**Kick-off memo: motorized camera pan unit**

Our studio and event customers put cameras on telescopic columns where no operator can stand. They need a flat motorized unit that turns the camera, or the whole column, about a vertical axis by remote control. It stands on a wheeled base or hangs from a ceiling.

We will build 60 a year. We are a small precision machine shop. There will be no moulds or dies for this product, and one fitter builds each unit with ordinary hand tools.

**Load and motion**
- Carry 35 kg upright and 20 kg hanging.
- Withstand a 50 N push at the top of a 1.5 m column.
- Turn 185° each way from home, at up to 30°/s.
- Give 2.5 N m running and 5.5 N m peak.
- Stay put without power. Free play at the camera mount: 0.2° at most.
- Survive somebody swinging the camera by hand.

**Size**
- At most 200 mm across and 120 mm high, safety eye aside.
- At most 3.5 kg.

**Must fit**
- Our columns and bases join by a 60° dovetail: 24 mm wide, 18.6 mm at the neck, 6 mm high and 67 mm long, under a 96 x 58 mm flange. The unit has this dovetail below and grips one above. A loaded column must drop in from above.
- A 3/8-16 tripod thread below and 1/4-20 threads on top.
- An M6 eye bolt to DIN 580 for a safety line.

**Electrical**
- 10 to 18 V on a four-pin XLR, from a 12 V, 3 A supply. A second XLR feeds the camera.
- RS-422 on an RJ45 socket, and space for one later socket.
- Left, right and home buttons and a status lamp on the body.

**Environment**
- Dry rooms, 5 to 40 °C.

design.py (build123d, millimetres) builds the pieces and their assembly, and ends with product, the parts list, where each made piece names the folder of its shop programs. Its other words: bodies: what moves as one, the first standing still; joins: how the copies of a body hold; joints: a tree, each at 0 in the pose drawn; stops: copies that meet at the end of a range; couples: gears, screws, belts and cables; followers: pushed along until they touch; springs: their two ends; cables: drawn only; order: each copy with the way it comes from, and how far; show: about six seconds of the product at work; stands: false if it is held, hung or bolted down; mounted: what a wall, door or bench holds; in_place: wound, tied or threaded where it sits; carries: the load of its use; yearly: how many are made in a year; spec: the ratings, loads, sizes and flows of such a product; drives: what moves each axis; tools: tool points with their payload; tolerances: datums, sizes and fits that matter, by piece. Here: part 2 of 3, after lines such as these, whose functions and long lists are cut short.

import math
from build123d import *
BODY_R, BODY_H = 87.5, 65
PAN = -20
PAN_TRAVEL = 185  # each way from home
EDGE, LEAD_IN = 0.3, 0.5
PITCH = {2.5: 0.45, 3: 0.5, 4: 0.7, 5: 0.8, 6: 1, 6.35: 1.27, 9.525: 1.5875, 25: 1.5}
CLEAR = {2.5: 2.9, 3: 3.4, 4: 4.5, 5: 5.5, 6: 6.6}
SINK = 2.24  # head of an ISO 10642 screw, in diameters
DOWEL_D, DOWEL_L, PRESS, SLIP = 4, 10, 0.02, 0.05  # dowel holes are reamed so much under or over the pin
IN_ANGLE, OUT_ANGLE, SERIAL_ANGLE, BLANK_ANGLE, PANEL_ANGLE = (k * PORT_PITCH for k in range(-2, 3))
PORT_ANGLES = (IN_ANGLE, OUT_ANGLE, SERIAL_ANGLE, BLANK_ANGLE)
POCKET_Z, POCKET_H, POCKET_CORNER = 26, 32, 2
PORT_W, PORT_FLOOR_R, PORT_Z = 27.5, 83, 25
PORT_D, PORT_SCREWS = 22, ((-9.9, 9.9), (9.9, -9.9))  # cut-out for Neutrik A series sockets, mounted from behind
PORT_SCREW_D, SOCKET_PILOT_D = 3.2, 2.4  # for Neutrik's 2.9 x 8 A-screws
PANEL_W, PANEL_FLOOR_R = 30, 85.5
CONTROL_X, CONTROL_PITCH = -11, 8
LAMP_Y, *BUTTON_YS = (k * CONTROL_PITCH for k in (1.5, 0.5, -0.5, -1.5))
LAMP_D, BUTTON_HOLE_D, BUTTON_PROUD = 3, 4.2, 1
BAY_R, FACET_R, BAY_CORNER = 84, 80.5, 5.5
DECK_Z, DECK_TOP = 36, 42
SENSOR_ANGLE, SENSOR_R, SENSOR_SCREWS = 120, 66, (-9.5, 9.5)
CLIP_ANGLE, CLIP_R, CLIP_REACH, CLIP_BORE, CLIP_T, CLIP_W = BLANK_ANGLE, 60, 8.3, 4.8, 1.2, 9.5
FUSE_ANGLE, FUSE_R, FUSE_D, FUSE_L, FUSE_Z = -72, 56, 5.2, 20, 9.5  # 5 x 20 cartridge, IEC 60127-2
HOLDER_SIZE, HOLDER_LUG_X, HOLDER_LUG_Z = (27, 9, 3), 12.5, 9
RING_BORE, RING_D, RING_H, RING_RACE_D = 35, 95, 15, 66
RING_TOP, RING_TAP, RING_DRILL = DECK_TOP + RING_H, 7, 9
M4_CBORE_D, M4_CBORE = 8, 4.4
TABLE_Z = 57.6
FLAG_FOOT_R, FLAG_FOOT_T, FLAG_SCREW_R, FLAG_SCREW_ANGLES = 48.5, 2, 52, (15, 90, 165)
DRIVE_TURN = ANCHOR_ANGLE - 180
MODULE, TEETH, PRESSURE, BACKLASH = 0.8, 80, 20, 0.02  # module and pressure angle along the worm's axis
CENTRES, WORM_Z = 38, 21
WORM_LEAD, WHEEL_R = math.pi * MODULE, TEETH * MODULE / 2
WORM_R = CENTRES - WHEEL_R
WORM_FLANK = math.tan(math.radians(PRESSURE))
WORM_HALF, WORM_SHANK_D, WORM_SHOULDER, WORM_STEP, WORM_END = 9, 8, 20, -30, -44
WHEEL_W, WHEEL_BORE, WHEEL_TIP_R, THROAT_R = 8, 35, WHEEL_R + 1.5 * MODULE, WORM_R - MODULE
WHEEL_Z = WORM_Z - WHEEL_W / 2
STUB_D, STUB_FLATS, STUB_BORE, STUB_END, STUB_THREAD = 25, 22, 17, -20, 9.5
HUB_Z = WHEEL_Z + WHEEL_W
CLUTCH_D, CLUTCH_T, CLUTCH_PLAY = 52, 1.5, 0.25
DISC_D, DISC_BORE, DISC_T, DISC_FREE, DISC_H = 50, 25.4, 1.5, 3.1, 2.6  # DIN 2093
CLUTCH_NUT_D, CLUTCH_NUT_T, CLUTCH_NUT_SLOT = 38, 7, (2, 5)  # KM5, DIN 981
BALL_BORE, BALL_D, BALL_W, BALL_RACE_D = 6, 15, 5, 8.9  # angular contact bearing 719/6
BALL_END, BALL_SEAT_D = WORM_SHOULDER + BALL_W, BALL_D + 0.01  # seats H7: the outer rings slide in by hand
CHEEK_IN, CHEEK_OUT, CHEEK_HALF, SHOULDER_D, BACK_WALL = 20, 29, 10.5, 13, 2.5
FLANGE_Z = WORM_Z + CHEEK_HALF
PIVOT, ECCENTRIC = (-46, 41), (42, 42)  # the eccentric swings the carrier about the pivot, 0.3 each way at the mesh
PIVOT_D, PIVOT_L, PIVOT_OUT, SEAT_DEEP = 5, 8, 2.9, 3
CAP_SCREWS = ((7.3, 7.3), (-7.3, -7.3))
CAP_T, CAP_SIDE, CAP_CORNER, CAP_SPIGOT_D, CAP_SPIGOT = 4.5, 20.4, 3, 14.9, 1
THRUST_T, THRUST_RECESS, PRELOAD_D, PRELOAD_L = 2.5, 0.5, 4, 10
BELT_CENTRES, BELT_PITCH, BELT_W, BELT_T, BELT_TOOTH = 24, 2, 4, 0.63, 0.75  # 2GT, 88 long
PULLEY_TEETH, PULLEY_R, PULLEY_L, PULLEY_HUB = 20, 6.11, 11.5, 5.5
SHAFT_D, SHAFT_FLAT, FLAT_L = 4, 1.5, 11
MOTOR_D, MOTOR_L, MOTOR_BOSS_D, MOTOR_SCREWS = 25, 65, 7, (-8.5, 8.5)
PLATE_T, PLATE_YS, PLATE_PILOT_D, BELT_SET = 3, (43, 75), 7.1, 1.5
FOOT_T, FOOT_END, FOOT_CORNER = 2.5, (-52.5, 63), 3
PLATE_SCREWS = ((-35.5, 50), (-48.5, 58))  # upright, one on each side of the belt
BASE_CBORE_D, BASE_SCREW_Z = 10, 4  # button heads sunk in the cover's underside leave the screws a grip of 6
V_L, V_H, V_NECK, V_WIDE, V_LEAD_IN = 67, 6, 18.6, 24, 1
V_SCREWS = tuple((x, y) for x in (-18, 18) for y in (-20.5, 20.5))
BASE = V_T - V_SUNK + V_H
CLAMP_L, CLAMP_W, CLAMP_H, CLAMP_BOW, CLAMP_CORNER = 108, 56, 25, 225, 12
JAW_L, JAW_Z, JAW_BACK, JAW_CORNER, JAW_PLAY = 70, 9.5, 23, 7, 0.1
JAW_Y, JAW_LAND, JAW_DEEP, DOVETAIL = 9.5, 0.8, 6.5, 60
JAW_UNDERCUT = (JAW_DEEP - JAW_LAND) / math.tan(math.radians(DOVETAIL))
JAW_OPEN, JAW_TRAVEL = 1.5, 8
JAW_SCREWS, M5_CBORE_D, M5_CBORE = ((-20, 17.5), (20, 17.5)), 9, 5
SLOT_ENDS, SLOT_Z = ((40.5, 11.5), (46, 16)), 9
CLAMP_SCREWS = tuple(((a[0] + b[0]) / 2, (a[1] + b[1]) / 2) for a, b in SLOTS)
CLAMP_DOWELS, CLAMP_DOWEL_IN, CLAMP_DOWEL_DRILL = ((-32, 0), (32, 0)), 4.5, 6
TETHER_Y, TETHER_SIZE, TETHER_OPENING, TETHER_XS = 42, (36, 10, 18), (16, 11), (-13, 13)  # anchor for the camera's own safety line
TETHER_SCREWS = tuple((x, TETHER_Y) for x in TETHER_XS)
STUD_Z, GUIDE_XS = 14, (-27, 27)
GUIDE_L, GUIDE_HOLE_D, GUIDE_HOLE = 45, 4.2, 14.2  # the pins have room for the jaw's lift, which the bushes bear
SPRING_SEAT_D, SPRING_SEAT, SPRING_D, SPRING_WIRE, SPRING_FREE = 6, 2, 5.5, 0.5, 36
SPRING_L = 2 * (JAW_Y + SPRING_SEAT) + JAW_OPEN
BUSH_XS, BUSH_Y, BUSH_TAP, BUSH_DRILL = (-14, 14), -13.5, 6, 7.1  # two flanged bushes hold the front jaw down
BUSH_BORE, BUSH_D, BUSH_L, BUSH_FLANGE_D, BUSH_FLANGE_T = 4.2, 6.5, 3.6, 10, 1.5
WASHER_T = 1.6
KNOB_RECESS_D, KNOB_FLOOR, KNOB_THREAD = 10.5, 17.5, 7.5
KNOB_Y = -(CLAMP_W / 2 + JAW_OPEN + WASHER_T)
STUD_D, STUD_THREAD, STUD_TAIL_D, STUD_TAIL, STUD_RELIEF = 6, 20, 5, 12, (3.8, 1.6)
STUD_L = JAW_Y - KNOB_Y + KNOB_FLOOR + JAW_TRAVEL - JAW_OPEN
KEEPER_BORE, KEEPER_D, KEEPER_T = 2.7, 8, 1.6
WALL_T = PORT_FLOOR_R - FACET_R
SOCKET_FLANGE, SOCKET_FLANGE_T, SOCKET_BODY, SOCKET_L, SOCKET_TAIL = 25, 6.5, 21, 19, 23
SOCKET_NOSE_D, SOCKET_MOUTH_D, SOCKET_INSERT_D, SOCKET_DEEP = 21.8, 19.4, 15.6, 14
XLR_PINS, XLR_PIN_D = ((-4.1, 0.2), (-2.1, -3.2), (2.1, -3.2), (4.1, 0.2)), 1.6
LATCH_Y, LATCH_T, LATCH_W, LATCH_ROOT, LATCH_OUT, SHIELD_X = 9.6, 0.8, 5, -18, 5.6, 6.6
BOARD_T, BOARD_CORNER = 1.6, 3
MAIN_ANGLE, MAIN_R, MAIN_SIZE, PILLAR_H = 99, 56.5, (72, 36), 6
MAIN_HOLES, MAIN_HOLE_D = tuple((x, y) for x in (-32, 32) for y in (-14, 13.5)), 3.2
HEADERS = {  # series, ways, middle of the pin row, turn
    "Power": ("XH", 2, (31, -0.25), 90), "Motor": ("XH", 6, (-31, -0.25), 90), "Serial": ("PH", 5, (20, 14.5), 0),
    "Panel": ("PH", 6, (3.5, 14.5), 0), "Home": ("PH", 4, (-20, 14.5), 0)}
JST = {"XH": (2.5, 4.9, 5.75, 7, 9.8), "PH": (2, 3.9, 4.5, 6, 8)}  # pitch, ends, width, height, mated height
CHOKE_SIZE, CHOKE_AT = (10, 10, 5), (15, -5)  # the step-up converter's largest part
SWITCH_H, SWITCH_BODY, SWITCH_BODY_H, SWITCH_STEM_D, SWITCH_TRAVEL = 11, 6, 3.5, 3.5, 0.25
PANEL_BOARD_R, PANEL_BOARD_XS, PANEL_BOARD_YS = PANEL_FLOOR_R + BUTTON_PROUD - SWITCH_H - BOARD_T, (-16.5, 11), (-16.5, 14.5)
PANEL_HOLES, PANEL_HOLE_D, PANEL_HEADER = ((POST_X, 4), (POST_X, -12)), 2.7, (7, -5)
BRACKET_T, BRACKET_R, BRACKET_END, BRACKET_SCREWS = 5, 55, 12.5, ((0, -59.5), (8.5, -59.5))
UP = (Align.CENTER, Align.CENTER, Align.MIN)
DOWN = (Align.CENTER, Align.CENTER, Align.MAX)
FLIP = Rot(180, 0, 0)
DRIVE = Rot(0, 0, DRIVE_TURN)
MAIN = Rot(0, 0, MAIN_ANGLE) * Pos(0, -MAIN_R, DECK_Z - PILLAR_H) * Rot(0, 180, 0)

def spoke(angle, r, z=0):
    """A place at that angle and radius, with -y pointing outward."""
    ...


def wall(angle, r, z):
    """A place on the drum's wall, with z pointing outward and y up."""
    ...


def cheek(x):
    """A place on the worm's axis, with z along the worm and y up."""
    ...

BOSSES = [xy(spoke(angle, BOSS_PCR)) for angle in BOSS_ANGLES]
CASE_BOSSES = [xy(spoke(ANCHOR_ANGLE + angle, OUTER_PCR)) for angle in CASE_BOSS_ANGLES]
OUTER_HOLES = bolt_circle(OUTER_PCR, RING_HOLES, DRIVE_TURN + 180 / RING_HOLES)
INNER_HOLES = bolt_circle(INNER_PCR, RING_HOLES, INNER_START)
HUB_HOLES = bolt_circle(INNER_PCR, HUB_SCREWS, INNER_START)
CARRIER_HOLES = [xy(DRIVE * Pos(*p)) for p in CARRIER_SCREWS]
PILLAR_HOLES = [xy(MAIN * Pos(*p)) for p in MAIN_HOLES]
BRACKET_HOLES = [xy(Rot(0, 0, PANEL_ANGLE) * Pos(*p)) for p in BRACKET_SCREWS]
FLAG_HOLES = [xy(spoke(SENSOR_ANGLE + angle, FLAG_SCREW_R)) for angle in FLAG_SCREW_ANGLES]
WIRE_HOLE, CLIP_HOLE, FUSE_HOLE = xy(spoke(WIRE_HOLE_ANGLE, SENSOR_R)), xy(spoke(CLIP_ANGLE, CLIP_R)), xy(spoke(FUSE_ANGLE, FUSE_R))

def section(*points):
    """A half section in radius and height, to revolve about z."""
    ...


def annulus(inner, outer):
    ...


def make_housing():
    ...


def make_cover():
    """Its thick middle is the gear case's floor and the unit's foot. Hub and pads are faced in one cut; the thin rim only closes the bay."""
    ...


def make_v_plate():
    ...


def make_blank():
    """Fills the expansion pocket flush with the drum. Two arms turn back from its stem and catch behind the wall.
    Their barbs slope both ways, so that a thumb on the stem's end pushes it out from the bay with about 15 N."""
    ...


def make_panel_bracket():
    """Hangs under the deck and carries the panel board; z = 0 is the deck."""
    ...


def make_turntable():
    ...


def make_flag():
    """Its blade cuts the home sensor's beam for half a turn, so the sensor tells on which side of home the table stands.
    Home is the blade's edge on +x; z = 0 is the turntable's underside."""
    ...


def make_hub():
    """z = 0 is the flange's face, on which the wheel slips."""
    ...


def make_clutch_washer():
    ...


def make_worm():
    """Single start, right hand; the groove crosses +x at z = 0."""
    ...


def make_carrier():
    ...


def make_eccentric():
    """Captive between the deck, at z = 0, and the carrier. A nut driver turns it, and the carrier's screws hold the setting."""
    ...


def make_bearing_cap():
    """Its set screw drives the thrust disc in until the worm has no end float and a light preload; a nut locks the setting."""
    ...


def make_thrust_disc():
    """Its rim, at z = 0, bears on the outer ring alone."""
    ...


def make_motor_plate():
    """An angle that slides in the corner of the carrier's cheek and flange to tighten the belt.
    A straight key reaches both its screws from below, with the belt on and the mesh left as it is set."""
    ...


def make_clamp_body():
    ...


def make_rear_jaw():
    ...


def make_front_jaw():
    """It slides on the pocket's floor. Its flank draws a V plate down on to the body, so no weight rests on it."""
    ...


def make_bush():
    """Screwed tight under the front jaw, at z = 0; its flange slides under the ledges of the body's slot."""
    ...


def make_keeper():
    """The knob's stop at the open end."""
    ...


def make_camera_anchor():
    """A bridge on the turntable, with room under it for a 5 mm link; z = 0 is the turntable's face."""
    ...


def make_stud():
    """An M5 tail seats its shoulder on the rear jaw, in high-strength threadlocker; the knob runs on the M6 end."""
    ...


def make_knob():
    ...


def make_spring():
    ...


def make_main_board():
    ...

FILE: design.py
def make_panel_board():
    (left, right), (bottom, top) = PANEL_BOARD_XS, PANEL_BOARD_YS
    with BuildPart() as board:
        with BuildSketch():
            with Locations((left, bottom)):
                RectangleRounded(right - left, top - bottom, BOARD_CORNER / 2, align=(Align.MIN, Align.MIN))
            with Locations(*PANEL_HOLES):
                Circle(PANEL_HOLE_D / 2, mode=Mode.SUBTRACT)
        extrude(amount=BOARD_T)
    return board.part


# ---------------------------------------------------------------- bought units


def ring(bore, d, height):
    with BuildPart() as part:
        Cylinder(d / 2, height, align=UP)
        Hole(bore / 2)
    return part.part


def make_outer_ring():
    with BuildPart() as outer:
        add(ring(RING_RACE_D + 0.5, RING_D, RING_H))
        chamfer(outer.edges().filter_by(GeomType.CIRCLE).group_by(SortBy.RADIUS)[-1], 0.6)
        with Locations([(x, y, RING_H) for x, y in OUTER_HOLES]):
            CounterBoreHole(CLEAR[4] / 2, M4_CBORE_D / 2, M4_CBORE)
    return outer.part


def make_inner_ring():
    with BuildPart() as inner:
        add(ring(RING_BORE, RING_RACE_D + 0.4, RING_H))
        chamfer(inner.edges().filter_by(GeomType.CIRCLE).group_by(SortBy.RADIUS)[0], 0.6)
        with Locations(*INNER_HOLES):
            Hole(4 / 2)
    return inner.part


def tooth_gap(z):
    """What the worm's thread sweeps out of the wheel at height z above the middle plane, on +x."""
    def flank(x, side):
        reach = CENTRES - x
        r = math.hypot(reach, z)
        slope = side * WORM_FLANK * reach / r + MODULE / 2 * z / r ** 2
        y = side * (WORM_LEAD / 4 + BACKLASH / 2 - (r - WORM_R) * WORM_FLANK) + MODULE / 2 * math.atan2(z, reach)
        touch = (WHEEL_R - x) / slope
        return Vector(x, touch, z).rotate(Axis.Z, math.degrees((y - touch) / WHEEL_R))

    root = CENTRES - math.sqrt((WORM_R + 1.4 * MODULE) ** 2 - z ** 2)
    left, right = ([flank(x, side) for x in (root, (root + WHEEL_TIP_R) / 2, WHEEL_TIP_R)] for side in (-1, 1))
    return Wire([Edge.make_three_point_arc(*left), Edge.make_line(left[2], right[2]), Edge.make_three_point_arc(*right[::-1]),
                 Edge.make_line(right[0], left[0])])


def make_worm_wheel():
    """A stock wheel with a throated rim, which touches the worm along a line; a tooth stands on +x, and z = 0 is its middle plane."""
    half, r = WHEEL_W / 2, WHEEL_BORE / 2
    gap = Solid.make_loft([tooth_gap(k * (half + 0.2) / 3) for k in range(-3, 4)])
    with BuildPart() as wheel:
        with BuildSketch(Plane.XZ):
            Polygon((r + LEAD_IN, -half), (WHEEL_TIP_R, -half), (WHEEL_TIP_R, half), (r + LEAD_IN, half), (r, half - LEAD_IN), (r, LEAD_IN - half),
                    align=None)
            with Locations((CENTRES, 0)):
                Circle(THROAT_R, mode=Mode.SUBTRACT)
        revolve(axis=Axis.Z)
        with PolarLocations(0, TEETH, 180 / TEETH):
            add(gap, mode=Mode.SUBTRACT)
    return wheel.part


def make_disc_spring():
    """As fitted, 0.5 under its free height."""
    with BuildPart() as spring:
        revolve(section((DISC_BORE / 2, 0), (DISC_D / 2, DISC_H - DISC_T), (DISC_D / 2, DISC_H), (DISC_BORE / 2, DISC_T)), Axis.Z)
    return spring.part


def make_clutch_nut():
    with BuildPart() as slotted:
        add(ring(STUB_D, CLUTCH_NUT_D, CLUTCH_NUT_T))
        with PolarLocations(CLUTCH_NUT_D / 2, 4):
            Box(*CLUTCH_NUT_SLOT, CLUTCH_NUT_T, align=(Align.MAX, Align.CENTER, Align.MIN), mode=Mode.SUBTRACT)
    return slotted.part


def make_motor_case():
    """Gearhead, motor can and encoder cap; the shaft leaves along +z from the face at z = 0."""
    r = MOTOR_D / 2
    with BuildPart() as case:
        revolve(section((0, -MOTOR_L), (r - 1.5, -MOTOR_L), (r - 0.5, 1 - MOTOR_L), (r - 0.5, -52), (r - 0.3, -52), (r - 0.3, -21), (r, -21),
                        (r, 0), (MOTOR_BOSS_D / 2, 0), (MOTOR_BOSS_D / 2, 2.5), (SHAFT_D / 2 + 0.02, 2.5), (SHAFT_D / 2 + 0.02, -10), (0, -10)), Axis.Z)
        with Locations([(x, 0) for x in MOTOR_SCREWS]):
            Hole(3 / 2, 6)
    return case.part


def make_motor_shaft():
    with BuildPart() as shaft:
        with Locations((0, 0, -10)):
            Cylinder(SHAFT_D / 2, 22.5, align=UP)
        with Locations((SHAFT_FLAT, 0, 3)):
            Box(SHAFT_D, 2 * SHAFT_D, FLAT_L, align=(Align.MIN, Align.CENTER, Align.MIN), mode=Mode.SUBTRACT)
    return shaft.part


def make_pulley():
    cheek_t = 0.7
    with BuildPart() as pulley:
        Cylinder(6, PULLEY_HUB, align=UP)
        with BuildSketch(Plane.XY.offset(PULLEY_HUB)):
            Circle(PULLEY_R)
            with PolarLocations(PULLEY_R - 0.2, PULLEY_TEETH):
                Circle(0.58, mode=Mode.SUBTRACT)
        extrude(amount=PULLEY_L - PULLEY_HUB)
        with Locations((0, 0, PULLEY_HUB), (0, 0, PULLEY_L - cheek_t)):
            Cylinder(7.5, cheek_t, align=UP)
        Hole(SHAFT_D / 2)
        with Locations(Pos(0, 0, PULLEY_HUB / 2) * Rot(0, 90, 0)):
            Cylinder(3 / 2, 6, align=UP, mode=Mode.SUBTRACT)
    return pulley.part


def make_belt():
    # It has 44 teeth; those that lie in the pulleys' grooves are left out
    with BuildPart() as belt:
        with BuildSketch():
            SlotCenterToCenter(BELT_CENTRES, 2 * (PULLEY_R + BELT_T))
            SlotCenterToCenter(BELT_CENTRES, 2 * PULLEY_R, mode=Mode.SUBTRACT)
            with GridLocations(BELT_PITCH, 2 * PULLEY_R - 2 * (BELT_TOOTH - 0.55), 8, 2):
                Circle(0.55)
        extrude(amount=BELT_W / 2, both=True)
    return belt.part


def make_home_sensor():
    with BuildPart() as sensor:
        with BuildSketch():
            SlotOverall(24.6, 6.3, rotation=90)
            with Locations([(0, y) for y in SENSOR_SCREWS]):
                Circle(3.2 / 2, mode=Mode.SUBTRACT)
        extrude(amount=3)
        with Locations((0, -3.9), (0, 3.9)):
            Box(6.3, 4.6, 10.8, align=UP)
    return sensor.part


def socket_shell():
    """Flange, body and nose of a Neutrik A series socket."""
    with BuildPart() as shell:
        with BuildSketch():
            RectangleRounded(SOCKET_FLANGE, SOCKET_FLANGE, 2.6)
        extrude(amount=-SOCKET_FLANGE_T)
        with BuildSketch():
            RectangleRounded(SOCKET_BODY, SOCKET_BODY, 7)
        extrude(amount=-SOCKET_L)
        Cylinder(SOCKET_NOSE_D / 2, WALL_T + 0.2, align=UP)
        Hole(SOCKET_MOUTH_D / 2, SOCKET_DEEP)
        chamfer(shell.faces().sort_by(Axis.Z)[-1].edges(), EDGE)
        with Locations(*PORT_SCREWS):
            Hole(SOCKET_PILOT_D / 2)
    return shell.part


def make_xlr_in():
    with BuildPart() as socket:
        add(socket_shell())
        with Locations((0, SOCKET_MOUTH_D / 2, -SOCKET_DEEP)):
            Box(2, 2, SOCKET_DEEP, align=UP)
        with Locations(*XLR_PINS):
            Hole(XLR_PIN_D / 2)
    return socket.part


def make_xlr_out():
    with BuildPart() as socket:
        add(socket_shell())
        with BuildSketch(Plane.XY.offset(-SOCKET_DEEP)):
            Circle(SOCKET_INSERT_D / 2)
            with Locations((0, 7.8)):
                Rectangle(9, 3.6, mode=Mode.SUBTRACT)
        extrude(amount=SOCKET_DEEP + WALL_T - 0.3)
        with Locations((0, SOCKET_NOSE_D / 2 - 1, 1)):
            Box(9, 4, WALL_T, align=UP, mode=Mode.SUBTRACT)
        with Locations(*XLR_PINS):
            Hole(2 / 2)
        with BuildSketch(Plane.XY.offset(WALL_T)):
            add(annulus(0.8, 1.8))
        extrude(amount=-0.7, mode=Mode.SUBTRACT)
    return socket.part


def make_xlr_pin():
    with BuildPart() as pin:
        with Locations((0, 0, 1)):
            Cylinder(XLR_PIN_D / 2 + 0.01, SOCKET_TAIL + 1, align=DOWN)
        fillet(pin.edges().sort_by(Axis.Z)[-1], 0.6)
    return pin.part


def make_xlr_contact():
    with BuildPart() as contact:
        with Locations((0, 0, -2)):
            Cylinder(2 / 2 + 0.01, SOCKET_TAIL - 2, align=DOWN)
            Hole(XLR_PIN_D / 2, 10)
    return contact.part


def make_serial_socket():
    with BuildPart() as socket:
        add(socket_shell())
        with BuildSketch(Plane.XY.offset(-SOCKET_DEEP)):
            Circle(SOCKET_INSERT_D / 2)
            with Locations((0, 2.4)):  # RJ45 mouth, IEC 60603-7
                for width, height in ((11.9, 6.8), (6.5, 8.4), (4, 9.5)):
                    Rectangle(width, height, align=(Align.CENTER, Align.MAX), mode=Mode.SUBTRACT)
            with PolarLocations(SOCKET_INSERT_D / 2, 1, 50):  # keyway
                Rectangle(1.6, 1.6, mode=Mode.SUBTRACT)
        extrude(amount=SOCKET_DEEP + WALL_T - 0.3)
        with Locations((0, LATCH_Y, LATCH_ROOT)):
            Box(LATCH_W, LATCH_T, SOCKET_TAIL, align=UP, mode=Mode.SUBTRACT)
        with Locations((-SHIELD_X, -0.6, -6), (SHIELD_X, -0.6, -6)):
            Box(0.7, 3.8, 12, align=UP, mode=Mode.SUBTRACT)
        with Locations((0, 0, -SOCKET_L)):
            Box(14, 10, SOCKET_TAIL - SOCKET_L, align=DOWN)
    return socket.part


def make_latch_tab():
    with BuildPart() as tab:
        with Locations((0, LATCH_Y, LATCH_ROOT)):
            Box(LATCH_W + 0.03, LATCH_T + 0.03, LATCH_OUT - LATCH_ROOT, align=UP)
        with BuildSketch(Plane.XY.offset(LATCH_OUT)):
            with Locations((0, LATCH_Y + 3)):
                RectangleRounded(9.8, 6.2, 2.8)
        extrude(amount=LATCH_T)
    return tab.part


def make_shield_spring():
    with BuildPart() as spring:
        with Locations((0, -0.6, -6)):
            Box(0.7, 3.83, 6 + WALL_T, align=UP)
    return spring.part


def make_switch_body():
    with BuildPart() as body:
        Box(SWITCH_BODY, SWITCH_BODY, SWITCH_BODY_H, align=UP)
        revolve(section((0, 1), (2.3, 1), (2.3, 2.5), (SWITCH_STEM_D / 2 + 0.05, 2.5), (SWITCH_STEM_D / 2 + 0.05, SWITCH_BODY_H),
                        (0, SWITCH_BODY_H)), Axis.Z, mode=Mode.SUBTRACT)
    return body.part


def make_switch_stem():
    r, foot = SWITCH_STEM_D / 2, 1 + SWITCH_TRAVEL
    with BuildPart() as stem:
        revolve(section((0, foot), (2.25, foot), (2.25, 2.5), (r, 2.5), (r, SWITCH_H - EDGE), (r - EDGE, SWITCH_H), (0, SWITCH_H)), Axis.Z)
    return stem.part


def make_light_pipe():
    """Three barbed rings grip in the reamed hole."""
    r, crest = LAMP_D / 2 - 0.05, LAMP_D / 2 + 0.026
    barbs = [point for z in (-6, -4, -2) for point in ((r, z - 0.5), (crest, z), (crest, z + 1), (r, z + 1))]
    with BuildPart() as pipe:
        revolve(section((0, -8), (r - EDGE, -8), (r, EDGE - 8), *barbs, (r, -EDGE), (r - EDGE, 0), (0, 0)), Axis.Z)
    return pipe.part


def make_header(name):
    """A shrouded JST header with its keyway."""
    series, ways = HEADERS[name][:2]
    pitch, ends, width, height, _ = JST[series]
    length = (ways - 1) * pitch + ends
    with BuildPart() as header:
        Box(length, width, height, align=UP)
        with Locations((0, 0, 1.5)):
            Box(length - 1.4, width - 1.4, height, align=UP, mode=Mode.SUBTRACT)
        with Locations((0, width / 2, 2.5)):
            Box(2, 2, height, align=UP, mode=Mode.SUBTRACT)
    return header.part


def make_plug(name):
    series, ways = HEADERS[name][:2]
    pitch, ends, width, height, mated = JST[series]
    length = (ways - 1) * pitch + ends
    with BuildPart() as plug:
        with Locations((0, 0, 1.5)):
            Box(length - 1.4, width - 1.36, mated - 1.5, align=UP)  # a friction fit in its header
        with Locations((0, 0, mated)):
            Box(length, width - 1.36, 1, align=DOWN)
        with Locations((0, width / 2 - 0.5, 3)):
            Box(1.8, 1, mated - 3, align=UP)
    return plug.part


def make_choke():
    with BuildPart() as choke:
        with BuildSketch():
            RectangleRounded(CHOKE_SIZE[0], CHOKE_SIZE[1], 2)
        extrude(amount=CHOKE_SIZE[2])
    return choke.part


def make_pillar():
    with BuildPart() as pillar:
        with BuildSketch():
            RegularPolygon(5.5 / 2, 6, major_radius=False)
        extrude(amount=PILLAR_H)
        Cylinder(3 / 2, 5.5, align=DOWN)
        with Locations((0, 0, PILLAR_H)):
            Hole(3 / 2, 4.5)
    return pillar.part


CLIP_LOOP = (CLIP_REACH, -CLIP_BORE / 2 - CLIP_T)


def make_clip():
    """A P clip under the deck; the origin is its screw."""
    with BuildPart() as clip:
        with BuildSketch(Plane.YZ):
            with Locations((-4, 0)):
                Rectangle(4 + CLIP_REACH, 2 * CLIP_T, align=(Align.MIN, Align.MAX))
            with Locations(CLIP_LOOP):
                Circle(CLIP_BORE / 2 + CLIP_T)
                Circle(CLIP_BORE / 2, mode=Mode.SUBTRACT)
        extrude(amount=CLIP_W / 2, both=True)
        Hole(CLEAR[3] / 2)
    return clip.part


def make_fuse_holder():
    """A base on one screw, with two clips and a solder lug at each end."""
    with BuildPart() as holder:
        Box(*HOLDER_SIZE, align=UP)
        Hole(CLEAR[3] / 2)
        with GridLocations(FUSE_L - FUSE_D, 0, 2, 1):
            Box(4, FUSE_D + 1, FUSE_Z + 1.5, align=UP)
        with GridLocations(2 * HOLDER_LUG_X, 0, 2, 1):
            Box(0.5, 2.8, HOLDER_LUG_Z, align=UP)
        with Locations((0, 0, FUSE_Z)):
            Cylinder(FUSE_D / 2, FUSE_L, rotation=(0, 90, 0), mode=Mode.SUBTRACT)
    return holder.part


def make_fuse():
    with BuildPart() as fuse:
        Cylinder(FUSE_D / 2 - 0.3, FUSE_L)
        with Locations([(0, 0, side * (FUSE_L - FUSE_D) / 2) for side in (-1, 1)]):
            Cylinder(FUSE_D / 2, FUSE_D)
    return fuse.part


def nut(d, flats, height):
    with BuildPart() as part:
        with BuildSketch():
            RegularPolygon(flats / 2, 6, major_radius=False)
            Circle(d / 2, mode=Mode.SUBTRACT)
        extrude(amount=height)
    return part.part


def with_socket(screw, top, flats, depth):
    with BuildPart() as part:
        add(screw)
        with BuildSketch(Plane.XY.offset(top)):
            RegularPolygon(flats / 2, 6, major_radius=False)
        extrude(amount=-depth, mode=Mode.SUBTRACT)
    return part.part


def shank(d, length):
    return (0, -length), (0.38 * d, -length), (d / 2, 0.12 * d - length)


def cap_screw(d, length):
    head, flats = {2.5: (4.5, 2), 3: (5.5, 2.5), 4: (7, 3), 5: (8.5, 4)}[d]
    with BuildPart() as screw:
        revolve(section(*shank(d, length), (d / 2, 0), (head / 2, 0), (head / 2, 0.9 * d), (0.45 * head, d), (0, d)), Axis.Z)
    return with_socket(screw.part, d, flats, 0.55 * d)


def button_screw(d, length):
    head, height, flats = {5: (9.5, 2.75, 3)}[d]
    with BuildPart() as screw:
        with BuildSketch(Plane.XZ):
            with BuildLine():
                Polyline((0.2 * head, height), (0, height), *shank(d, length), (d / 2, 0), (head / 2, 0), (head / 2, 0.15 * height))
                RadiusArc((0.2 * head, height), (head / 2, 0.15 * height), 0.55 * head)
            make_face()
        revolve(axis=Axis.Z)
    return with_socket(screw.part, height, flats, 0.4 * d)


def sunk_screw(d, length):
    with BuildPart() as screw:
        revolve(section(*shank(d, length), (d / 2, (1 - SINK) * d / 2), (SINK * d / 2, 0), (0, 0)), Axis.Z)
    return with_socket(screw.part, 0, {3: 2, 4: 2.5, 6: 4}[d], 0.44 * d)


def set_screw(d, length):
    with BuildPart() as screw:
        revolve(section(*shank(d, length), (d / 2, 0), (0, 0)), Axis.Z)
    return with_socket(screw.part, 0, d / 2, 0.52 * d)


def tapping_screw(d, length):
    with BuildPart() as screw:
        revolve(section((0, -length), (0.1 * d, -length), (d / 2, 0.8 * d - length), (d / 2, 0), (0.95 * d, 0), (0.95 * d, 0.48 * d),
                        (0.65 * d, 0.83 * d), (0, 0.83 * d)), Axis.Z)
        with Locations([Pos(0, 0, 0.38 * d) * Rot(0, 0, turn) for turn in (0, 90)]):
            Box(d, d / 4, d, align=UP, mode=Mode.SUBTRACT)
    return screw.part


def dowel(d, length):
    with BuildPart() as pin:
        Cylinder(d / 2, length, align=UP)
        chamfer(pin.edges().filter_by(GeomType.CIRCLE), d / 10)
    return pin.part


# ---------------------------------------------------------------- places

DRUM = Pos(0, 0, BASE)
TABLE = DRUM * Rot(0, 0, PAN)
CLAMP = TABLE * Pos(0, 0, BODY_H)
CARRIER = DRUM * DRIVE
BOARD = DRUM * MAIN
PANEL = DRUM * wall(PANEL_ANGLE, PANEL_BOARD_R, POCKET_Z)
CLIP = DRUM * spoke(CLIP_ANGLE, CLIP_R, DECK_Z)
SENSOR = DRUM * spoke(SENSOR_ANGLE, SENSOR_R, DECK_TOP)
XLR_IN, XLR_OUT, SERIAL = (DRUM * wall(angle, FACET_R, PORT_Z) for angle in PORT_ANGLES[:3])
FUSE = DRUM * spoke(FUSE_ANGLE, FUSE_R, DECK_Z) * FLIP
CLUTCH = TABLE * Pos(0, 0, WHEEL_Z - CLUTCH_T)
CAP = CARRIER * cheek(CHEEK_OUT)
MOTOR = CARRIER * cheek(-CHEEK_OUT) * Pos(BELT_CENTRES, 0) * FLIP
MOTOR_SHAFT = MOTOR * Rot(0, 0, 90)
MESH = (90 + DRIVE_TURN - PAN) * TEETH  # the worm's turn that brings its groove to the wheel's nearest tooth
WORM = CARRIER * cheek(0) * Rot(0, 0, 180 - MESH)
PULLEYS = (WORM * Pos(0, 0, WORM_END + PULLEY_L) * FLIP, MOTOR_SHAFT * Pos(0, 0, -CHEEK_OUT - WORM_END - PULLEY_L))
BALLS = (CARRIER * cheek(-BALL_END), CARRIER * cheek(WORM_SHOULDER))
STUD = CLAMP * Pos(0, JAW_Y, STUD_Z) * Rot(90, 0, 0)
BUSHES = [CLAMP * Pos(x, BUSH_Y - JAW_OPEN, JAW_Z) for x in BUSH_XS]
KNOB = STUD * Pos(0, 0, JAW_Y - KNOB_Y)
SWITCHES = [PANEL * Pos(CONTROL_X, y, BOARD_T) for y in BUTTON_YS]
HEADER = {name: BOARD * Pos(*at, BOARD_T) * Rot(0, 0, turn) for name, (_, _, at, turn) in HEADERS.items()}
PANEL_SOCKET = PANEL * Pos(*PANEL_HEADER) * FLIP * Rot(0, 0, 90)

if __name__ == "__main__":
    m2_5x6, m2_5x10, m3x5, m3x6, m3x8, m3x10, m4x10, m4x16, m4x20, m5x16, m5x18, m5x25 = (cap_screw(*size) for size in (
        (2.5, 6), (2.5, 10), (3, 5), (3, 6), (3, 8), (3, 10), (4, 10), (4, 16), (4, 20), (5, 16), (5, 18), (5, 25)))
    motor_screw, cover_screw, v_screw = sunk_screw(3, 8), sunk_screw(4, 16), sunk_screw(6, 14)
    base_screw = button_screw(5, 16)
    pulley_screw, socket_screw, panel_screw = set_screw(3, 4), tapping_screw(2.9, 8), tapping_screw(2.5, 8)
    pin, guide = dowel(DOWEL_D, DOWEL_L), dowel(DOWEL_D, GUIDE_L)
    spring, bush, pillar, pulley = make_spring(), make_bush(), make_pillar(), make_pulley()
    ball_inner, ball_outer = ring(BALL_BORE, BALL_RACE_D, BALL_W), ring(BALL_RACE_D + 0.3, BALL_D, BALL_W)
    xlr_pin, xlr_contact, shield = make_xlr_pin(), make_xlr_contact(), make_shield_spring()
    switch, stem, panel_header, panel_plug = make_switch_body(), make_switch_stem(), make_header("Panel"), make_plug("Panel")
    assembly = Compound(children=[
        DRUM * make_housing(),  # Housing-1
        DRUM * make_cover(),  # Bottom cover-1
        *[DRUM * Pos(x, y) * FLIP * cover_screw for x, y in BOSSES],  # Cover screw
        *[DRUM * Pos(x, y, BASE_SCREW_Z) * FLIP * base_screw for x, y in CASE_BOSSES],  # Base screw
        Pos(0, 0, V_H) * make_v_plate(),  # V plate-1
        *[Pos(x, y, V_H) * FLIP * v_screw for x, y in V_SCREWS],  # V plate screw
        DRUM * Pos(0, 0, DECK_TOP) * make_outer_ring(),  # Slewing outer ring-1
        TABLE * Pos(0, 0, DECK_TOP) * make_inner_ring(),  # Slewing inner ring-1
        *[DRUM * Pos(x, y, RING_TOP - M4_CBORE) * m4x16 for x, y in OUTER_HOLES],  # Ring screw
        TABLE * make_turntable(),  # Turntable-1
        *[TABLE * Pos(x, y, BODY_H - M4_CBORE) * m4x10 for x, y in INNER_HOLES],  # Table screw
        TABLE * Rot(0, 0, SENSOR_ANGLE - 90) * Pos(0, 0, TABLE_Z) * make_flag(),  # Home flag-1
        *[TABLE * Pos(x, y, TABLE_Z - FLAG_FOOT_T) * FLIP * m3x6 for x, y in FLAG_HOLES],  # Flag screw
        SENSOR * make_home_sensor(),  # Home sensor-1
        *[SENSOR * Pos(0, y, 3) * m3x8 for y in SENSOR_SCREWS],  # Sensor screw
        TABLE * Pos(0, 0, HUB_Z) * make_hub(),  # Hub-1
        *[TABLE * Pos(x, y, HUB_Z + M4_CBORE) * FLIP * m4x20 for x, y in HUB_HOLES],  # Hub screw
        TABLE * Pos(0, 0, WORM_Z) * make_worm_wheel(),  # Worm wheel-1
        CLUTCH * make_clutch_washer(),  # Clutch washer-1
        CLUTCH * Pos(0, 0, -DISC_H) * make_disc_spring(),  # Clutch spring-1
        CLUTCH * Pos(0, 0, -DISC_H - CLUTCH_NUT_T) * make_clutch_nut(),  # Clutch nut-1
        CARRIER * make_carrier(),  # Worm carrier-1
        CARRIER * Pos(*PIVOT, DECK_Z - PIVOT_OUT) * dowel(PIVOT_D, PIVOT_L),  # Carrier pivot-1
        *[DRUM * Pos(x, y, FLANGE_Z) * FLIP * m4x10 for x, y in CARRIER_HOLES],  # Carrier screw
        CARRIER * Pos(*ECCENTRIC, DECK_Z) * make_eccentric(),  # Mesh eccentric-1
        WORM * make_worm(),  # Worm-1
        *[place * ball_inner for place in BALLS],  # Worm bearing inner
        *[place * ball_outer for place in BALLS],  # Worm bearing outer
        CARRIER * cheek(BALL_END) * make_thrust_disc(),  # Thrust disc-1
        CAP * make_bearing_cap(),  # Bearing cap-1
        *[CAP * Pos(x, y, CAP_T) * m2_5x10 for x, y in CAP_SCREWS],  # Cap screw
        CARRIER * cheek(BALL_END + THRUST_T + PRELOAD_L) * set_screw(PRELOAD_D, PRELOAD_L),  # Preload screw-1
        CAP * Pos(0, 0, CAP_T) * nut(PRELOAD_D, 7, 2),  # Preload nut-1
        CARRIER * make_motor_plate(),  # Motor plate-1
        *[CARRIER * Pos(x, y, FLANGE_Z - FOOT_T) * FLIP * m3x6 for x, y in PLATE_SCREWS],  # Plate screw
        MOTOR * make_motor_case(),  # Gearmotor-1
        MOTOR_SHAFT * make_motor_shaft(),  # Gearmotor shaft-1

        *[MOTOR * Pos(x, 0, PLATE_T) * motor_screw for x in MOTOR_SCREWS],  # Motor screw
        *[place * pulley for place in PULLEYS],  # Pulley
        *[place * Pos(SHAFT_FLAT + 4, 0, PULLEY_HUB / 2) * Rot(0, 90, 0) * pulley_screw for place in PULLEYS],  # Pulley screw
        CARRIER * cheek(WORM_END + (PULLEY_L - PULLEY_HUB) / 2) * Pos(BELT_CENTRES / 2, 0) * make_belt(),  # Belt-1
        XLR_IN * make_xlr_in(),  # Power in socket-1
        *[XLR_IN * Pos(x, y) * xlr_pin for x, y in XLR_PINS],  # Power in pin
        XLR_OUT * make_xlr_out(),  # Power out socket-1
        *[XLR_OUT * Pos(-x, y) * xlr_contact for x, y in XLR_PINS],  # Power out contact
        SERIAL * make_serial_socket(),  # Serial socket-1
        SERIAL * make_latch_tab(),  # Latch tab-1
        *[SERIAL * Pos(x, 0) * shield for x in (-SHIELD_X, SHIELD_X)],  # Shield contact
        *[port * Pos(x, y, WALL_T) * socket_screw for port in (XLR_IN, XLR_OUT, SERIAL) for x, y in PORT_SCREWS],  # Socket screw
        DRUM * wall(BLANK_ANGLE, PORT_FLOOR_R, POCKET_Z) * make_blank(),  # Expansion blank-1
        DRUM * wall(PANEL_ANGLE, PANEL_FLOOR_R - 0.2, POCKET_Z) * Pos(CONTROL_X, LAMP_Y) * make_light_pipe(),  # Light pipe-1
        DRUM * spoke(PANEL_ANGLE, 0, DECK_Z) * make_panel_bracket(),  # Panel bracket-1
        *[DRUM * Pos(x, y, DECK_Z - BRACKET_T) * FLIP * m3x10 for x, y in BRACKET_HOLES],  # Bracket screw
        PANEL * make_panel_board(),  # Panel board-1
        *[PANEL * Pos(x, y, BOARD_T) * panel_screw for x, y in PANEL_HOLES],  # Panel screw
        *[place * switch for place in SWITCHES],  # Switch
        *[place * stem for place in SWITCHES],  # Button
        *[DRUM * Pos(x, y, DECK_Z) * FLIP * pillar for x, y in PILLAR_HOLES],  # Board pillar
        BOARD * make_main_board(),  # Main board-1
        *[BOARD * Pos(x, y, BOARD_T) * m3x5 for x, y in MAIN_HOLES],  # Board screw
        BOARD * Pos(*CHOKE_AT, BOARD_T) * make_choke(),  # Converter choke-1
        HEADER["Power"] * make_header("Power"),  # Power header-1
        HEADER["Motor"] * make_header("Motor"),  # Motor header-1
        HEADER["Serial"] * make_header("Serial"),  # Serial header-1
        HEADER["Home"] * make_header("Home"),  # Home header-1
        *[place * panel_header for place in (HEADER["Panel"], PANEL_SOCKET)],  # Panel header
        HEADER["Power"] * make_plug("Power"),  # Power plug-1
        HEADER["Motor"] * make_plug("Motor"),  # Motor plug-1
        HEADER["Serial"] * make_plug("Serial"),  # Serial plug-1
        HEADER["Home"] * make_plug("Home"),  # Home plug-1
        *[place * panel_plug for place in (HEADER["Panel"], PANEL_SOCKET)],  # Panel plug
        FUSE * make_fuse_holder(),  # Fuse holder-1
        FUSE * Pos(0, 0, HOLDER_SIZE[2]) * m3x8,  # Holder screw-1
        FUSE * Pos(0, 0, FUSE_Z) * Rot(0, 90, 0) * make_fuse(),  # Outlet fuse-1
        CLIP * make_clip(),  # Cable clip-1
        CLIP * Pos(0, 0, -2 * CLIP_T) * FLIP * m3x8,  # Clip screw-1
        CLAMP * make_clamp_body(),  # Clamp body-1
        *[CLAMP * Pos(x, y, CLAMP_DOWEL_IN - DOWEL_L) * pin for x, y in CLAMP_DOWELS],  # Clamp dowel
        *[CLAMP * Pos(x, y, SLOT_Z) * m5x16 for x, y in CLAMP_SCREWS],  # Clamp screw
        CLAMP * Pos(0, TETHER_Y) * make_camera_anchor(),  # Camera anchor-1
        *[CLAMP * Pos(x, y, TETHER_SIZE[2]) * m5x25 for x, y in TETHER_SCREWS],  # Anchor screw
        CLAMP * make_rear_jaw(),  # Rear jaw-1
        *[CLAMP * Pos(x, y, CLAMP_H - M5_CBORE) * m5x18 for x, y in JAW_SCREWS],  # Jaw screw
        CLAMP * Pos(0, -JAW_OPEN) * make_front_jaw(),  # Front jaw-1
        *[place * bush for place in BUSHES],  # Jaw bush
        *[place * Pos(0, 0, -BUSH_L - BUSH_FLANGE_T) * FLIP * m4x10 for place in BUSHES],  # Bush screw
        *[STUD * Pos(x, 0, JAW_Y - GUIDE_L / 2) * guide for x in GUIDE_XS],  # Guide pin
        *[STUD * Pos(x, 0, -SPRING_SEAT) * spring for x in GUIDE_XS],  # Jaw spring
        STUD * make_stud(),  # Clamp stud-1
        KNOB * Pos(0, 0, -WASHER_T) * ring(6.4, 12, WASHER_T),  # Knob washer-1
        KNOB * make_knob(),  # Knob-1
        STUD * Pos(0, 0, STUD_L) * make_keeper(),  # Keeper washer-1
        STUD * Pos(0, 0, STUD_L + KEEPER_T) * m2_5x6,  # Keeper screw-1
    ])


def at(place, x=0, y=0, z=0):
    return [round(v, 3) for v in (place * Pos(x, y, z)).position]


def way(place, x=0, y=0, z=1):
    return [round(v, 5) for v in (place * Pos(x, y, z)).position - place.position]


def copies(name, count, first=1):
    return [f"{name}-{k}" for k in range(first, first + count)]


def put(names, place=DRUM, z=1, travel=40, **more):
    """A step of the assembly: these copies come in along the place's z."""
    return {"put": names, "from": way(place, z=z), "travel": travel, **more}


def lead(d, finish, *points):
    """A cable in straights between the points, bent at each to a little over three diameters."""
    points, through = [Vector(*p) for p in points], []
    headings = [(b - a).normalized() for a, b in zip(points, points[1:])]
    through.append((points[0], headings[0]))
    for corner, before, after in zip(points[1:], headings, headings[1:]):
        reach = 3.3 * d * math.tan(math.radians(before.get_angle(after)) / 2)
        through += [(corner - before * reach, before), (corner + after * reach, after)]
    through.append((points[-1], headings[-1]))
    return {"d": d, "finish": finish, "through": [["frame", [round(v, 2) for v in p], [round(v, 3) for v in h]] for p, h in through]}


def bay(angle, r, z):
    return at(DRUM * spoke(angle, r, z))


def into_plug(name, rise, x=0):
    mated = JST[HEADERS[name][0]][4]
    return at(HEADER[name], x, 0, mated + rise), at(HEADER[name], x, 0, mated)


def through_clip(side):
    return [at(CLIP, x, CLIP_LOOP[0] + side, CLIP_LOOP[1]) for x in (-CLIP_W, CLIP_W)]


def off_tail(port, pin, run):
    return at(port, *pin, -SOCKET_TAIL), at(port, *pin, -SOCKET_TAIL - run)


def off_lug(side, run):
    return at(FUSE, side * HOLDER_LUG_X, 0, HOLDER_LUG_Z), at(FUSE, side * HOLDER_LUG_X, 0, HOLDER_LUG_Z + run)


def made(folder, material="aluminium 6061-T6", finish="#2c2d32 anodised aluminium"):
    return {"folder": folder, "material": material, "finish": finish}


def bought(name, finish, material, grams, **more):
    return {"bought": name, "finish": finish, "material": material, "grams": grams, **more}


def thread(d, start, end, male=False):
    return {"male": male, "d": d, "pitch": PITCH[d], "from": list(start), "to": list(end)}


BLACK, TOUGH_STEEL = "#1b1b1d plastic", ("alloy steel 42CrMo4", "blackened steel")
SLEWING_RING = "crossed roller bearing RU66 UU, 35 x 95 x 15"
WORM_BEARING = "angular contact ball bearing 719/6, sealed, 6 x 15 x 5"
GEARMOTOR = "DC gear motor 25D 12 V 12 W, high-power winding, 20.4:1, 400 rpm at 0.1 N m, with 48 count encoder"
MALE_XLR, FEMALE_XLR = "XLR 4-pin male chassis socket, A series, 6 A", "XLR 4-pin female chassis socket, A series, 6 A"
ETHERCON, TACT = "etherCON RJ45 chassis socket, A series, IDC", "tactile switch 6 x 6 x 11, 3.5 N, 50 mA"
GROUND, PLUS = XLR_PINS[0], XLR_PINS[3]
BUTTONS = ("left", "initialize", "right")
KNOB_RANGE = [-360 * (JAW_TRAVEL - JAW_OPEN), 360 * JAW_OPEN]
JAW_FLANK = at(CLAMP, 0, -JAW_Y - JAW_OPEN - JAW_UNDERCUT / 2, CLAMP_H - JAW_DEEP / 2)

product = {
    "name": "Camera pan unit",
    "yearly": 60,
    "pieces": {
        "Housing": made("housing"),
        "Bottom cover": made("bottom_cover"),
        "V plate": made("v_plate"),
        "Turntable": made("turntable"),
        "Hub": {**made("hub", finish="#55565a anodised aluminium"), "threads": [thread(STUB_D, (0, 0, STUB_END), (0, 0, STUB_END + STUB_THREAD), True)]},
        "Clutch washer": made("clutch_washer", "stainless steel 304", "stainless steel"),
        "Worm": made("worm", "alloy steel 42CrMo4", "steel"),
        "Worm carrier": made("worm_carrier", finish="aluminium"),
        "Mesh eccentric": made("mesh_eccentric", "brass C360", "brass"),
        "Bearing cap": made("bearing_cap", finish="aluminium"),
        "Thrust disc": made("thrust_disc", *TOUGH_STEEL),
        "Motor plate": made("motor_plate", finish="aluminium"),
        "Home flag": made("home_flag", "PA12", BLACK),
        "Clamp body": made("clamp_body"),
        "Rear jaw": {**made("rear_jaw"), "threads": [thread(5, (0, JAW_Y, STUD_Z), (0, JAW_BACK - JAW_PLAY, STUD_Z))]},
        "Front jaw": made("front_jaw"),
        "Clamp stud": {**made("clamp_stud", *TOUGH_STEEL), "threads": [
            thread(5, (0, 0, -STUD_RELIEF[1]), (0, 0, -STUD_TAIL), True), thread(6, (0, 0, STUD_L - STUD_THREAD), (0, 0, STUD_L), True)]},
        "Knob": {**made("knob"), "threads": [thread(6, (0, 0, KNOB_THREAD), (0, 0, KNOB_FLOOR))]},
        "Jaw bush": made("jaw_bush", *TOUGH_STEEL),
        "Keeper washer": made("keeper_washer", *TOUGH_STEEL),
        "Camera anchor": made("camera_anchor", *TOUGH_STEEL),
        "Jaw spring": made("jaw_spring", "stainless steel 304", "blackened steel"),
        "Expansion blank": made("expansion_blank", "PA12", "#303135 plastic"),
        "Panel bracket": made("panel_bracket", "PA12", "#303135 plastic"),
        "Main board": made("main_board", "FR4", "green"),
        "Panel board": made("panel_board", "FR4", "green"),
        "Slewing outer ring": bought(SLEWING_RING, "steel", "steel", 370),
        "Slewing inner ring": bought(SLEWING_RING, "steel", "steel", 250, threads=[thread(4, (*p, 0), (*p, RING_H)) for p in INNER_HOLES]),
        "Worm wheel": bought("throated worm wheel, CuSn12, module 0.8, 80 teeth, right hand, for a single-start worm of 12, bore 35 H7",
                             "bronze", "phosphor bronze", 162),
        "Clutch spring": bought(f"disc spring DIN 2093 {DISC_D} x {DISC_BORE} x {DISC_T}, free height {DISC_FREE}", "blackened steel", "spring steel", 17),
        "Clutch nut": bought("slotted lock nut KM5, M25 x 1.5, DIN 981", "steel", "steel", 28, threads=[thread(STUB_D, (0, 0, 0), (0, 0, CLUTCH_NUT_T))]),
        "Worm bearing inner": bought(WORM_BEARING, "steel", "steel", 1.2),
        "Worm bearing outer": bought(WORM_BEARING, "steel", "steel", 2.8),
        "Gearmotor": bought(GEARMOTOR, "zinc steel", "steel", 95, threads=[thread(3, (x, 0, 0), (x, 0, -6)) for x in MOTOR_SCREWS]),
        "Gearmotor shaft": bought(GEARMOTOR, "steel", "steel", 3),
        "Pulley": bought("timing pulley 2GT, 20 teeth, bore 4", "aluminium", "aluminium", 3.4,
                         threads=[thread(3, (6, 0, PULLEY_HUB / 2), (SHAFT_FLAT, 0, PULLEY_HUB / 2))]),
        "Belt": bought("timing belt 88-2GT, 4 wide", "black rubber", "rubber", 0.5),
        "Home sensor": bought("slotted optical switch, 3.2 gap, 5 V 20 mA, with leads", BLACK, "PC", 2),
        "Power in socket": bought(MALE_XLR, BLACK, "PA6-GF30", 7),
        "Power in pin": bought(MALE_XLR, "gold", "brass", 0.4),
        "Power out socket": bought(FEMALE_XLR, BLACK, "PA6-GF30", 9),
        "Power out contact": bought(FEMALE_XLR, "gold", "brass", 0.4),
        "Serial socket": bought(ETHERCON, BLACK, "PA6-GF30", 10),
        "Latch tab": bought(ETHERCON, "nickel", "steel", 0.7),
        "Shield contact": bought(ETHERCON, "nickel", "brass", 0.2),
        "Light pipe": bought("press-in light pipe 3 x 8, smoked", "#0c0e0c plastic", "PC", 0.1),
        "Switch": bought(TACT, BLACK, "PA6-GF30", 0.25),
        "Button": bought(TACT, "#101012 plastic", "PA6-GF30", 0.1),
        **{f"{name} header": bought(f"JST {series} header, {ways} ways", "white plastic", "PA6", 0.15 * ways) for name, (series, ways, *_) in HEADERS.items()},
        **{f"{name} plug": bought(f"JST {series} plug, {ways} ways", "white plastic", "PA6", 0.1 * ways) for name, (series, ways, *_) in HEADERS.items()},
        "Board pillar": bought("hexagon pillar M3 x 6, male and female", "brass", "brass", 1.4,
                               threads=[thread(3, (0, 0, 0), (0, 0, -5.5), True), thread(3, (0, 0, PILLAR_H), (0, 0, PILLAR_H - 4.5))]),
        "Fuse holder": bought("chassis fuse holder 5 x 20, 6.3 A, with solder lugs", BLACK, "PA6-GF30", 2.5),
        "Outlet fuse": bought("cartridge fuse 5 x 20, T 3.15 A", "nickel", "glass", 1),
        "Converter choke": bought("shielded power choke 10 uH, 5 A, 10 x 10 x 5", BLACK, "steel", 2.5),
        "Cable clip": bought("nylon P clip, 4.8 bore", "white plastic", "PA6", 0.5),
        "Knob washer": bought("plain washer ISO 7089 M6, 200 HV", "zinc steel", "steel", 1),  # greased on both faces
        # The clutch's nut, and screws that clamp metal to metal, are set in medium threadlocker.
        **{name: {"bought": size} for name, size in {
            "Cover screw": "ISO10642 M4x16", "V plate screw": "ISO10642 M6x14", "Motor screw": "ISO10642 M3x8",
            "Base screw": "ISO7380 M5x16", "Ring screw": "ISO4762 M4x16", "Table screw": "ISO4762 M4x10", "Hub screw": "ISO4762 M4x20",
            "Carrier screw": "ISO4762 M4x10", "Flag screw": "ISO4762 M3x6", "Sensor screw": "ISO4762 M3x8", "Board screw": "ISO4762 M3x5",
            "Bracket screw": "ISO4762 M3x10", "Cap screw": "ISO4762 M2.5x10", "Preload screw": "ISO4026 M4x10", "Preload nut": "ISO4035 M4",
            "Plate screw": "ISO4762 M3x6", "Pulley screw": "ISO4026 M3x4", "Bush screw": "ISO4762 M4x10", "Clip screw": "ISO4762 M3x8",
            "Holder screw": "ISO4762 M3x8", "Panel screw": "TAPPING 2.5x8", "Carrier pivot": "ISO2338 5x8", "Clamp dowel": "ISO2338 4x10",
            "Guide pin": "ISO2338 4x45"}.items()},
        "Socket screw": {"bought": "TAPPING 2.9x8", "finish": "blackened steel"},
        "Clamp screw": {"bought": "ISO4762 M5x16", "finish": "blackened steel"},
        "Anchor screw": {"bought": "ISO4762 M5x25", "finish": "blackened steel"},
        "Jaw screw": {"bought": "ISO4762 M5x18", "finish": "stainless steel"},  # A4-80
        "Keeper screw": {"bought": "ISO4762 M2.5x6", "finish": "nickel"},  # class 12.9
    },
    "bodies": {
        "frame": ["Housing-1"],
        # The clutch slips only above the motor's peak, so the wheel counts as part of the table
        "table": ["Turntable-1", "Slewing inner ring-1", *copies("Table screw", 8), "Home flag-1", *copies("Flag screw", 3), "Hub-1",
                  *copies("Hub screw", 4), "Worm wheel-1", "Clutch washer-1", "Clutch spring-1", "Clutch nut-1", "Clamp body-1",
                  *copies("Clamp dowel", 2), *copies("Clamp screw", 4), "Rear jaw-1", *copies("Jaw screw", 2), *copies("Guide pin", 2),
                  *copies("Jaw spring", 2), "Clamp stud-1", "Keeper washer-1", "Keeper screw-1",
                  "Camera anchor-1", *copies("Anchor screw", 2)],
        "worm": ["Worm-1", *copies("Worm bearing inner", 2), "Pulley-1", "Pulley screw-1"],
        "motor shaft": ["Gearmotor shaft-1", "Pulley-2", "Pulley screw-2"],
        "jaw": ["Front jaw-1", *copies("Jaw bush", 2), *copies("Bush screw", 2)],
        "knob": ["Knob-1", "Knob washer-1"],
        **{f"{name} button": [copy] for name, copy in zip(BUTTONS, copies("Button", 3))},
    },
    "joins": [
        *[[copy, "Housing-1", "press"] for copy in ("Carrier pivot-1", "Light pipe-1")],
        *[[copy, "Turntable-1", "press"] for copy in copies("Clamp dowel", 2)],
        *[[copy, "Rear jaw-1", "press"] for copy in copies("Guide pin", 2)],
        # The inner rings are light push fits on the worm, against the shoulders that take the thrust
        *[[copy, "Worm-1", "press"] for copy in copies("Worm bearing inner", 2)],
        # The sockets come with their contacts and latch fitted
        *[[copy, "Power in socket-1", "press"] for copy in copies("Power in pin", 4)],
        *[[copy, "Power out socket-1", "press"] for copy in copies("Power out contact", 4)],
        *[[copy, "Serial socket-1", "press"] for copy in ("Latch tab-1", *copies("Shield contact", 2))],
        ["Expansion blank-1", "Housing-1", "snap"],
        ["Outlet fuse-1", "Fuse holder-1", "snap"],
        *[[f"{name} header-1", "Main board-1", "solder"] for name in HEADERS],
        ["Converter choke-1", "Main board-1", "solder"],
        *[[copy, "Panel board-1", "solder"] for copy in ("Panel header-2", *copies("Switch", 3))],
        # The plugs hold by their friction locks and pull off by hand
        *[[f"{name} plug-1", f"{name} header-1", "press"] for name in HEADERS],
        ["Panel plug-2", "Panel header-2", "press"],
    ],
    # The mesh is set at the tightest place of a turn. It and the belt are then clamped, so carrier and motor plate count as frame
    "joints": [
        {"name": "pan", "type": "hinge", "on": "frame", "moves": "table", "at": at(DRUM, z=DECK_TOP + RING_H / 2), "axis": [0, 0, 1],
         "range": [-PAN - PAN_TRAVEL, -PAN + PAN_TRAVEL]},
        {"name": "worm", "type": "hinge", "on": "frame", "moves": "worm", "at": at(WORM), "axis": way(WORM)},
        {"name": "motor", "type": "hinge", "on": "frame", "moves": "motor shaft", "at": at(MOTOR), "axis": way(WORM)},
        {"name": "knob", "type": "screw", "on": "table", "moves": "knob", "at": at(KNOB), "axis": way(KNOB, z=-1), "pitch": PITCH[STUD_D],
         "range": KNOB_RANGE},
        {"name": "jaw", "type": "slide", "on": "table", "moves": "jaw", "at": at(KNOB), "axis": way(KNOB, z=-1),
         "range": [JAW_OPEN - JAW_TRAVEL, JAW_OPEN]},
        *[{"name": name, "type": "slide", "on": "frame", "moves": f"{name} button", "at": at(place), "axis": way(place, z=-1),
           "range": [0, SWITCH_TRAVEL]} for name, place in zip(BUTTONS, SWITCHES)],
    ],
    # These stops are the empty clamp's; on a V plate the jaws bite half a turn before the closed one.
    "stops": [{"joint": "knob", "at": KNOB_RANGE[0], "between": ["Knob-1", "Keeper washer-1"]},
              {"joint": "knob", "at": KNOB_RANGE[1], "between": ["Knob washer-1", "Clamp body-1"]}],
    "couples": [{"follows": "worm", "drive": "pan", "ratio": TEETH, "between": ["Worm-1", "Worm wheel-1"]},
                {"follows": "motor", "drive": "worm", "between": ["Pulley-2", "Pulley-1"], "belt": "Belt-1"}],
    "followers": [{"joint": "jaw", "between": ["Front jaw-1", "Knob washer-1"], "toward": -1}],
    "springs": [{"copy": copy, "from": ["table", at(STUD, x, 0, -SPRING_SEAT)], "to": ["jaw", at(STUD, x, 0, SPRING_L - SPRING_SEAT)]}
                for copy, x in zip(copies("Jaw spring", 2), GUIDE_XS)],
    # Through 80 to 1 at 35%, the motor's 0.1 N m gives 2.8 N m, and its 0.21 N m at the driver's limit 5.9 N m.
    # The worm's lead of 3.8 degrees and the gearhead's drag hold without a brake, and the H-bridge shorts the idle motor.
    "drives": [{"joint": "pan", "by": ["Gearmotor-1", "Gearmotor shaft-1"], "rated": 2.5, "peak": 5.5, "speed": 30, "brake": False}],
    "tools": [{"on": "Clamp body-1", "at": at(CLAMP, z=CLAMP_H), "payload_kg": 35}],
    # Rails:  VIN, 10 to 18 V, 3 A, from the outside supply on pins 4 and 1 of the male XLR, in 0.75 mm2 wire to the outlet,
    #         and in 0.33 mm2 (AWG 22), which the JST XH contacts take, to J1 of the main board.
    #         Outlet, VIN behind a T 3.15 A fuse, on pins 4 and 1 of the female XLR.
    #         VM, VIN behind a T 3.15 A fuse, a 5 A Schottky diode, a surge clamp and a step-up converter, for the H-bridge.
    #         The converter holds 12.5 V on a lower supply, drawing up to 2.5 A from 10 V, and lets a higher one through.
    #         5 V, 0.1 A, from the main board's regulator, for controller, transceiver, encoder, home sensor and panel.
    # Motor:  H-bridge U4, limited to 1.68 A, through a choke and a capacitor on each line to J3 and cores 1 and 2 of the motor lead;
    #         its encoder by cores 3 to 6 to the controller U2.
    # Inputs: home sensor by the four-core lead to J4; lamp and buttons by two three-core leads to J5; RS-422 by the five-core lead to J2 and U3.
    # Homing: the table turns the way that the flag says, up to its edge, and gives up after 190 degrees. The controller stores where it
    #         stopped, which settles the 5 degrees past half a turn; each pass of an edge resets the count after the clutch has slipped.
    # The unit has no brake, fan or stop button; the controller stops the motor when commands cease. No wire crosses the joint.
    "cables": [
        lead(1.8, "red plastic", *off_tail(XLR_IN, PLUS, 9), bay(-50, 47, 17), *off_lug(1, 12)[::-1]),
        lead(1.8, "red plastic", *off_lug(-1, 13), bay(-60, 45, 13.5), bay(-38, 44, 14), *off_tail(XLR_OUT, (-PLUS[0], PLUS[1]), 11)[::-1]),
        lead(1.8, "black plastic", *off_tail(XLR_IN, GROUND, 16), *off_tail(XLR_OUT, (-GROUND[0], GROUND[1]), 16)[::-1]),
        lead(1.6, "red plastic", *off_tail(XLR_IN, PLUS, 6.5), bay(-28, 53, 33), bay(-5, 53.5, 33), *through_clip(-1), bay(52, 56, 9),
             *into_plug("Power", 10.5, -1.25)),
        lead(1.6, "black plastic", *off_tail(XLR_IN, GROUND, 8), bay(-33, 49.5, 33), bay(-5, 51, 33), *through_clip(1), bay(53, 53, 12),
             *into_plug("Power", 8, 1.25)),
        lead(3, "grey plastic", at(SERIAL, 7, 0, 2 - SOCKET_TAIL), at(SERIAL, 14, 0, 2 - SOCKET_TAIL), bay(34, 55, 13), bay(60, 54, 8),
             *into_plug("Serial", 10)),
        *[lead(2, "grey plastic", at(PANEL_SOCKET, x, 0, JST["PH"][4]), at(PANEL_SOCKET, x, 0, JST["PH"][4] + 6), bay(80, 54 - x, 12 + x / 2),
               *into_plug("Panel", 9.5, x)) for x in (-3, 3)],
        lead(3, "black plastic", at(MOTOR, z=-MOTOR_L), at(MOTOR, z=-MOTOR_L - 11), at(CARRIER, 51, 36, 8.5), *into_plug("Motor", 10.3)),
        lead(2.2, "black plastic", at(SENSOR, 3.15, 0, 1.5), at(SENSOR, 8, 0, 1.5), at(DRUM, *WIRE_HOLE, DECK_TOP + 1.5), at(DRUM, *WIRE_HOLE, 12.5),
             *into_plug("Home", 8)),
    ],
    "order": [
        {"put": ["Housing-1"]},
        put(["Carrier pivot-1"], z=-1, travel=50),
        put(["Light pipe-1"], PANEL, travel=15),
        put(["Slewing outer ring-1", "Slewing inner ring-1"], travel=20),
        put(copies("Ring screw", 8), travel=25),
        put(["Home sensor-1"], travel=20),
        put(copies("Sensor screw", 2), travel=25),
        {"group": "table", "steps": [
            {"put": ["Turntable-1"]}, put(copies("Clamp dowel", 2), travel=10), put(["Home flag-1"], z=-1, travel=10),
            put(copies("Flag screw", 3), z=-1, travel=15)]},
        put(["@table"], travel=20),
        put(copies("Table screw", 8), travel=20),
        {"group": "worm", "steps": [
            {"put": ["Worm-1"]}, put(["Worm bearing inner-1", "Worm bearing outer-1"], WORM, -1, 25),
            put(["Worm bearing inner-2", "Worm bearing outer-2"], WORM, 1, 10)]},
        {"group": "motor", "steps": [
            {"put": ["Motor plate-1"]}, put(["Gearmotor-1", "Gearmotor shaft-1"], MOTOR, -1, 15), put(copies("Motor screw", 2), MOTOR, 1, 20)]},
        # The endless belt is laid round both pulleys, and the three slide on together
        {"group": "belt", "steps": [{"put": copies("Pulley", 2)}, {"put": ["Belt-1"], "in_place": "wound"}]},
        {"group": "drive", "steps": [
            {"put": ["Worm carrier-1"]}, put(["@worm"], WORM, 1, 95),
            put(["Thrust disc-1"], WORM, 1, 25), put(["Bearing cap-1"], WORM, 1, 25), put(copies("Cap screw", 2), WORM, 1, 25),
            put(["Preload screw-1"], WORM, 1, 25), put(["Preload nut-1"], WORM, 1, 25),
            put(["@motor"], z=-1, travel=30), put(["@belt"], MOTOR, 1, 25),
            *[put([copy], place * Rot(0, 90, 0), 1, 12) for copy, place in zip(copies("Pulley screw", 2), PULLEYS)],
            put(copies("Plate screw", 2), z=-1, travel=30),  # tightened while the motor is pulled outward with 15 N
            {"put": ["Worm wheel-1"], "from": way(CARRIER, 0, -1, 0), "travel": 15}]},  # a throated wheel meshes from the side
        put(["Hub-1"], z=-1, travel=50),
        put(copies("Hub screw", 4), z=-1, travel=55),
        put(["Mesh eccentric-1"], z=-1, travel=50),
        put(["@drive"], z=-1),
        put(copies("Carrier screw", 3), z=-1, travel=45),
        put(["Clutch washer-1"], z=-1, travel=25),
        put(["Clutch spring-1"], z=-1, travel=25),
        put(["Clutch nut-1"], z=-1, travel=25),
        {"put": ["Power in socket-1", *copies("Power in pin", 4)], "path": [way(XLR_IN, z=-4), [0, 0, -40]]},
        {"put": ["Power out socket-1", *copies("Power out contact", 4)], "path": [way(XLR_OUT, z=-4), [0, 0, -40]]},
        {"put": ["Serial socket-1", "Latch tab-1", *copies("Shield contact", 2)],
         "path": [way(SERIAL, z=-2.9), [0, 0, -5.5], way(SERIAL, z=-5), [0, 0, -40]]},
        *[put(copies("Socket screw", 2, 2 * k + 1), port, travel=15) for k, port in enumerate((XLR_IN, XLR_OUT, SERIAL))],
        put(["Expansion blank-1"], wall(BLANK_ANGLE, 0, 0), travel=15),
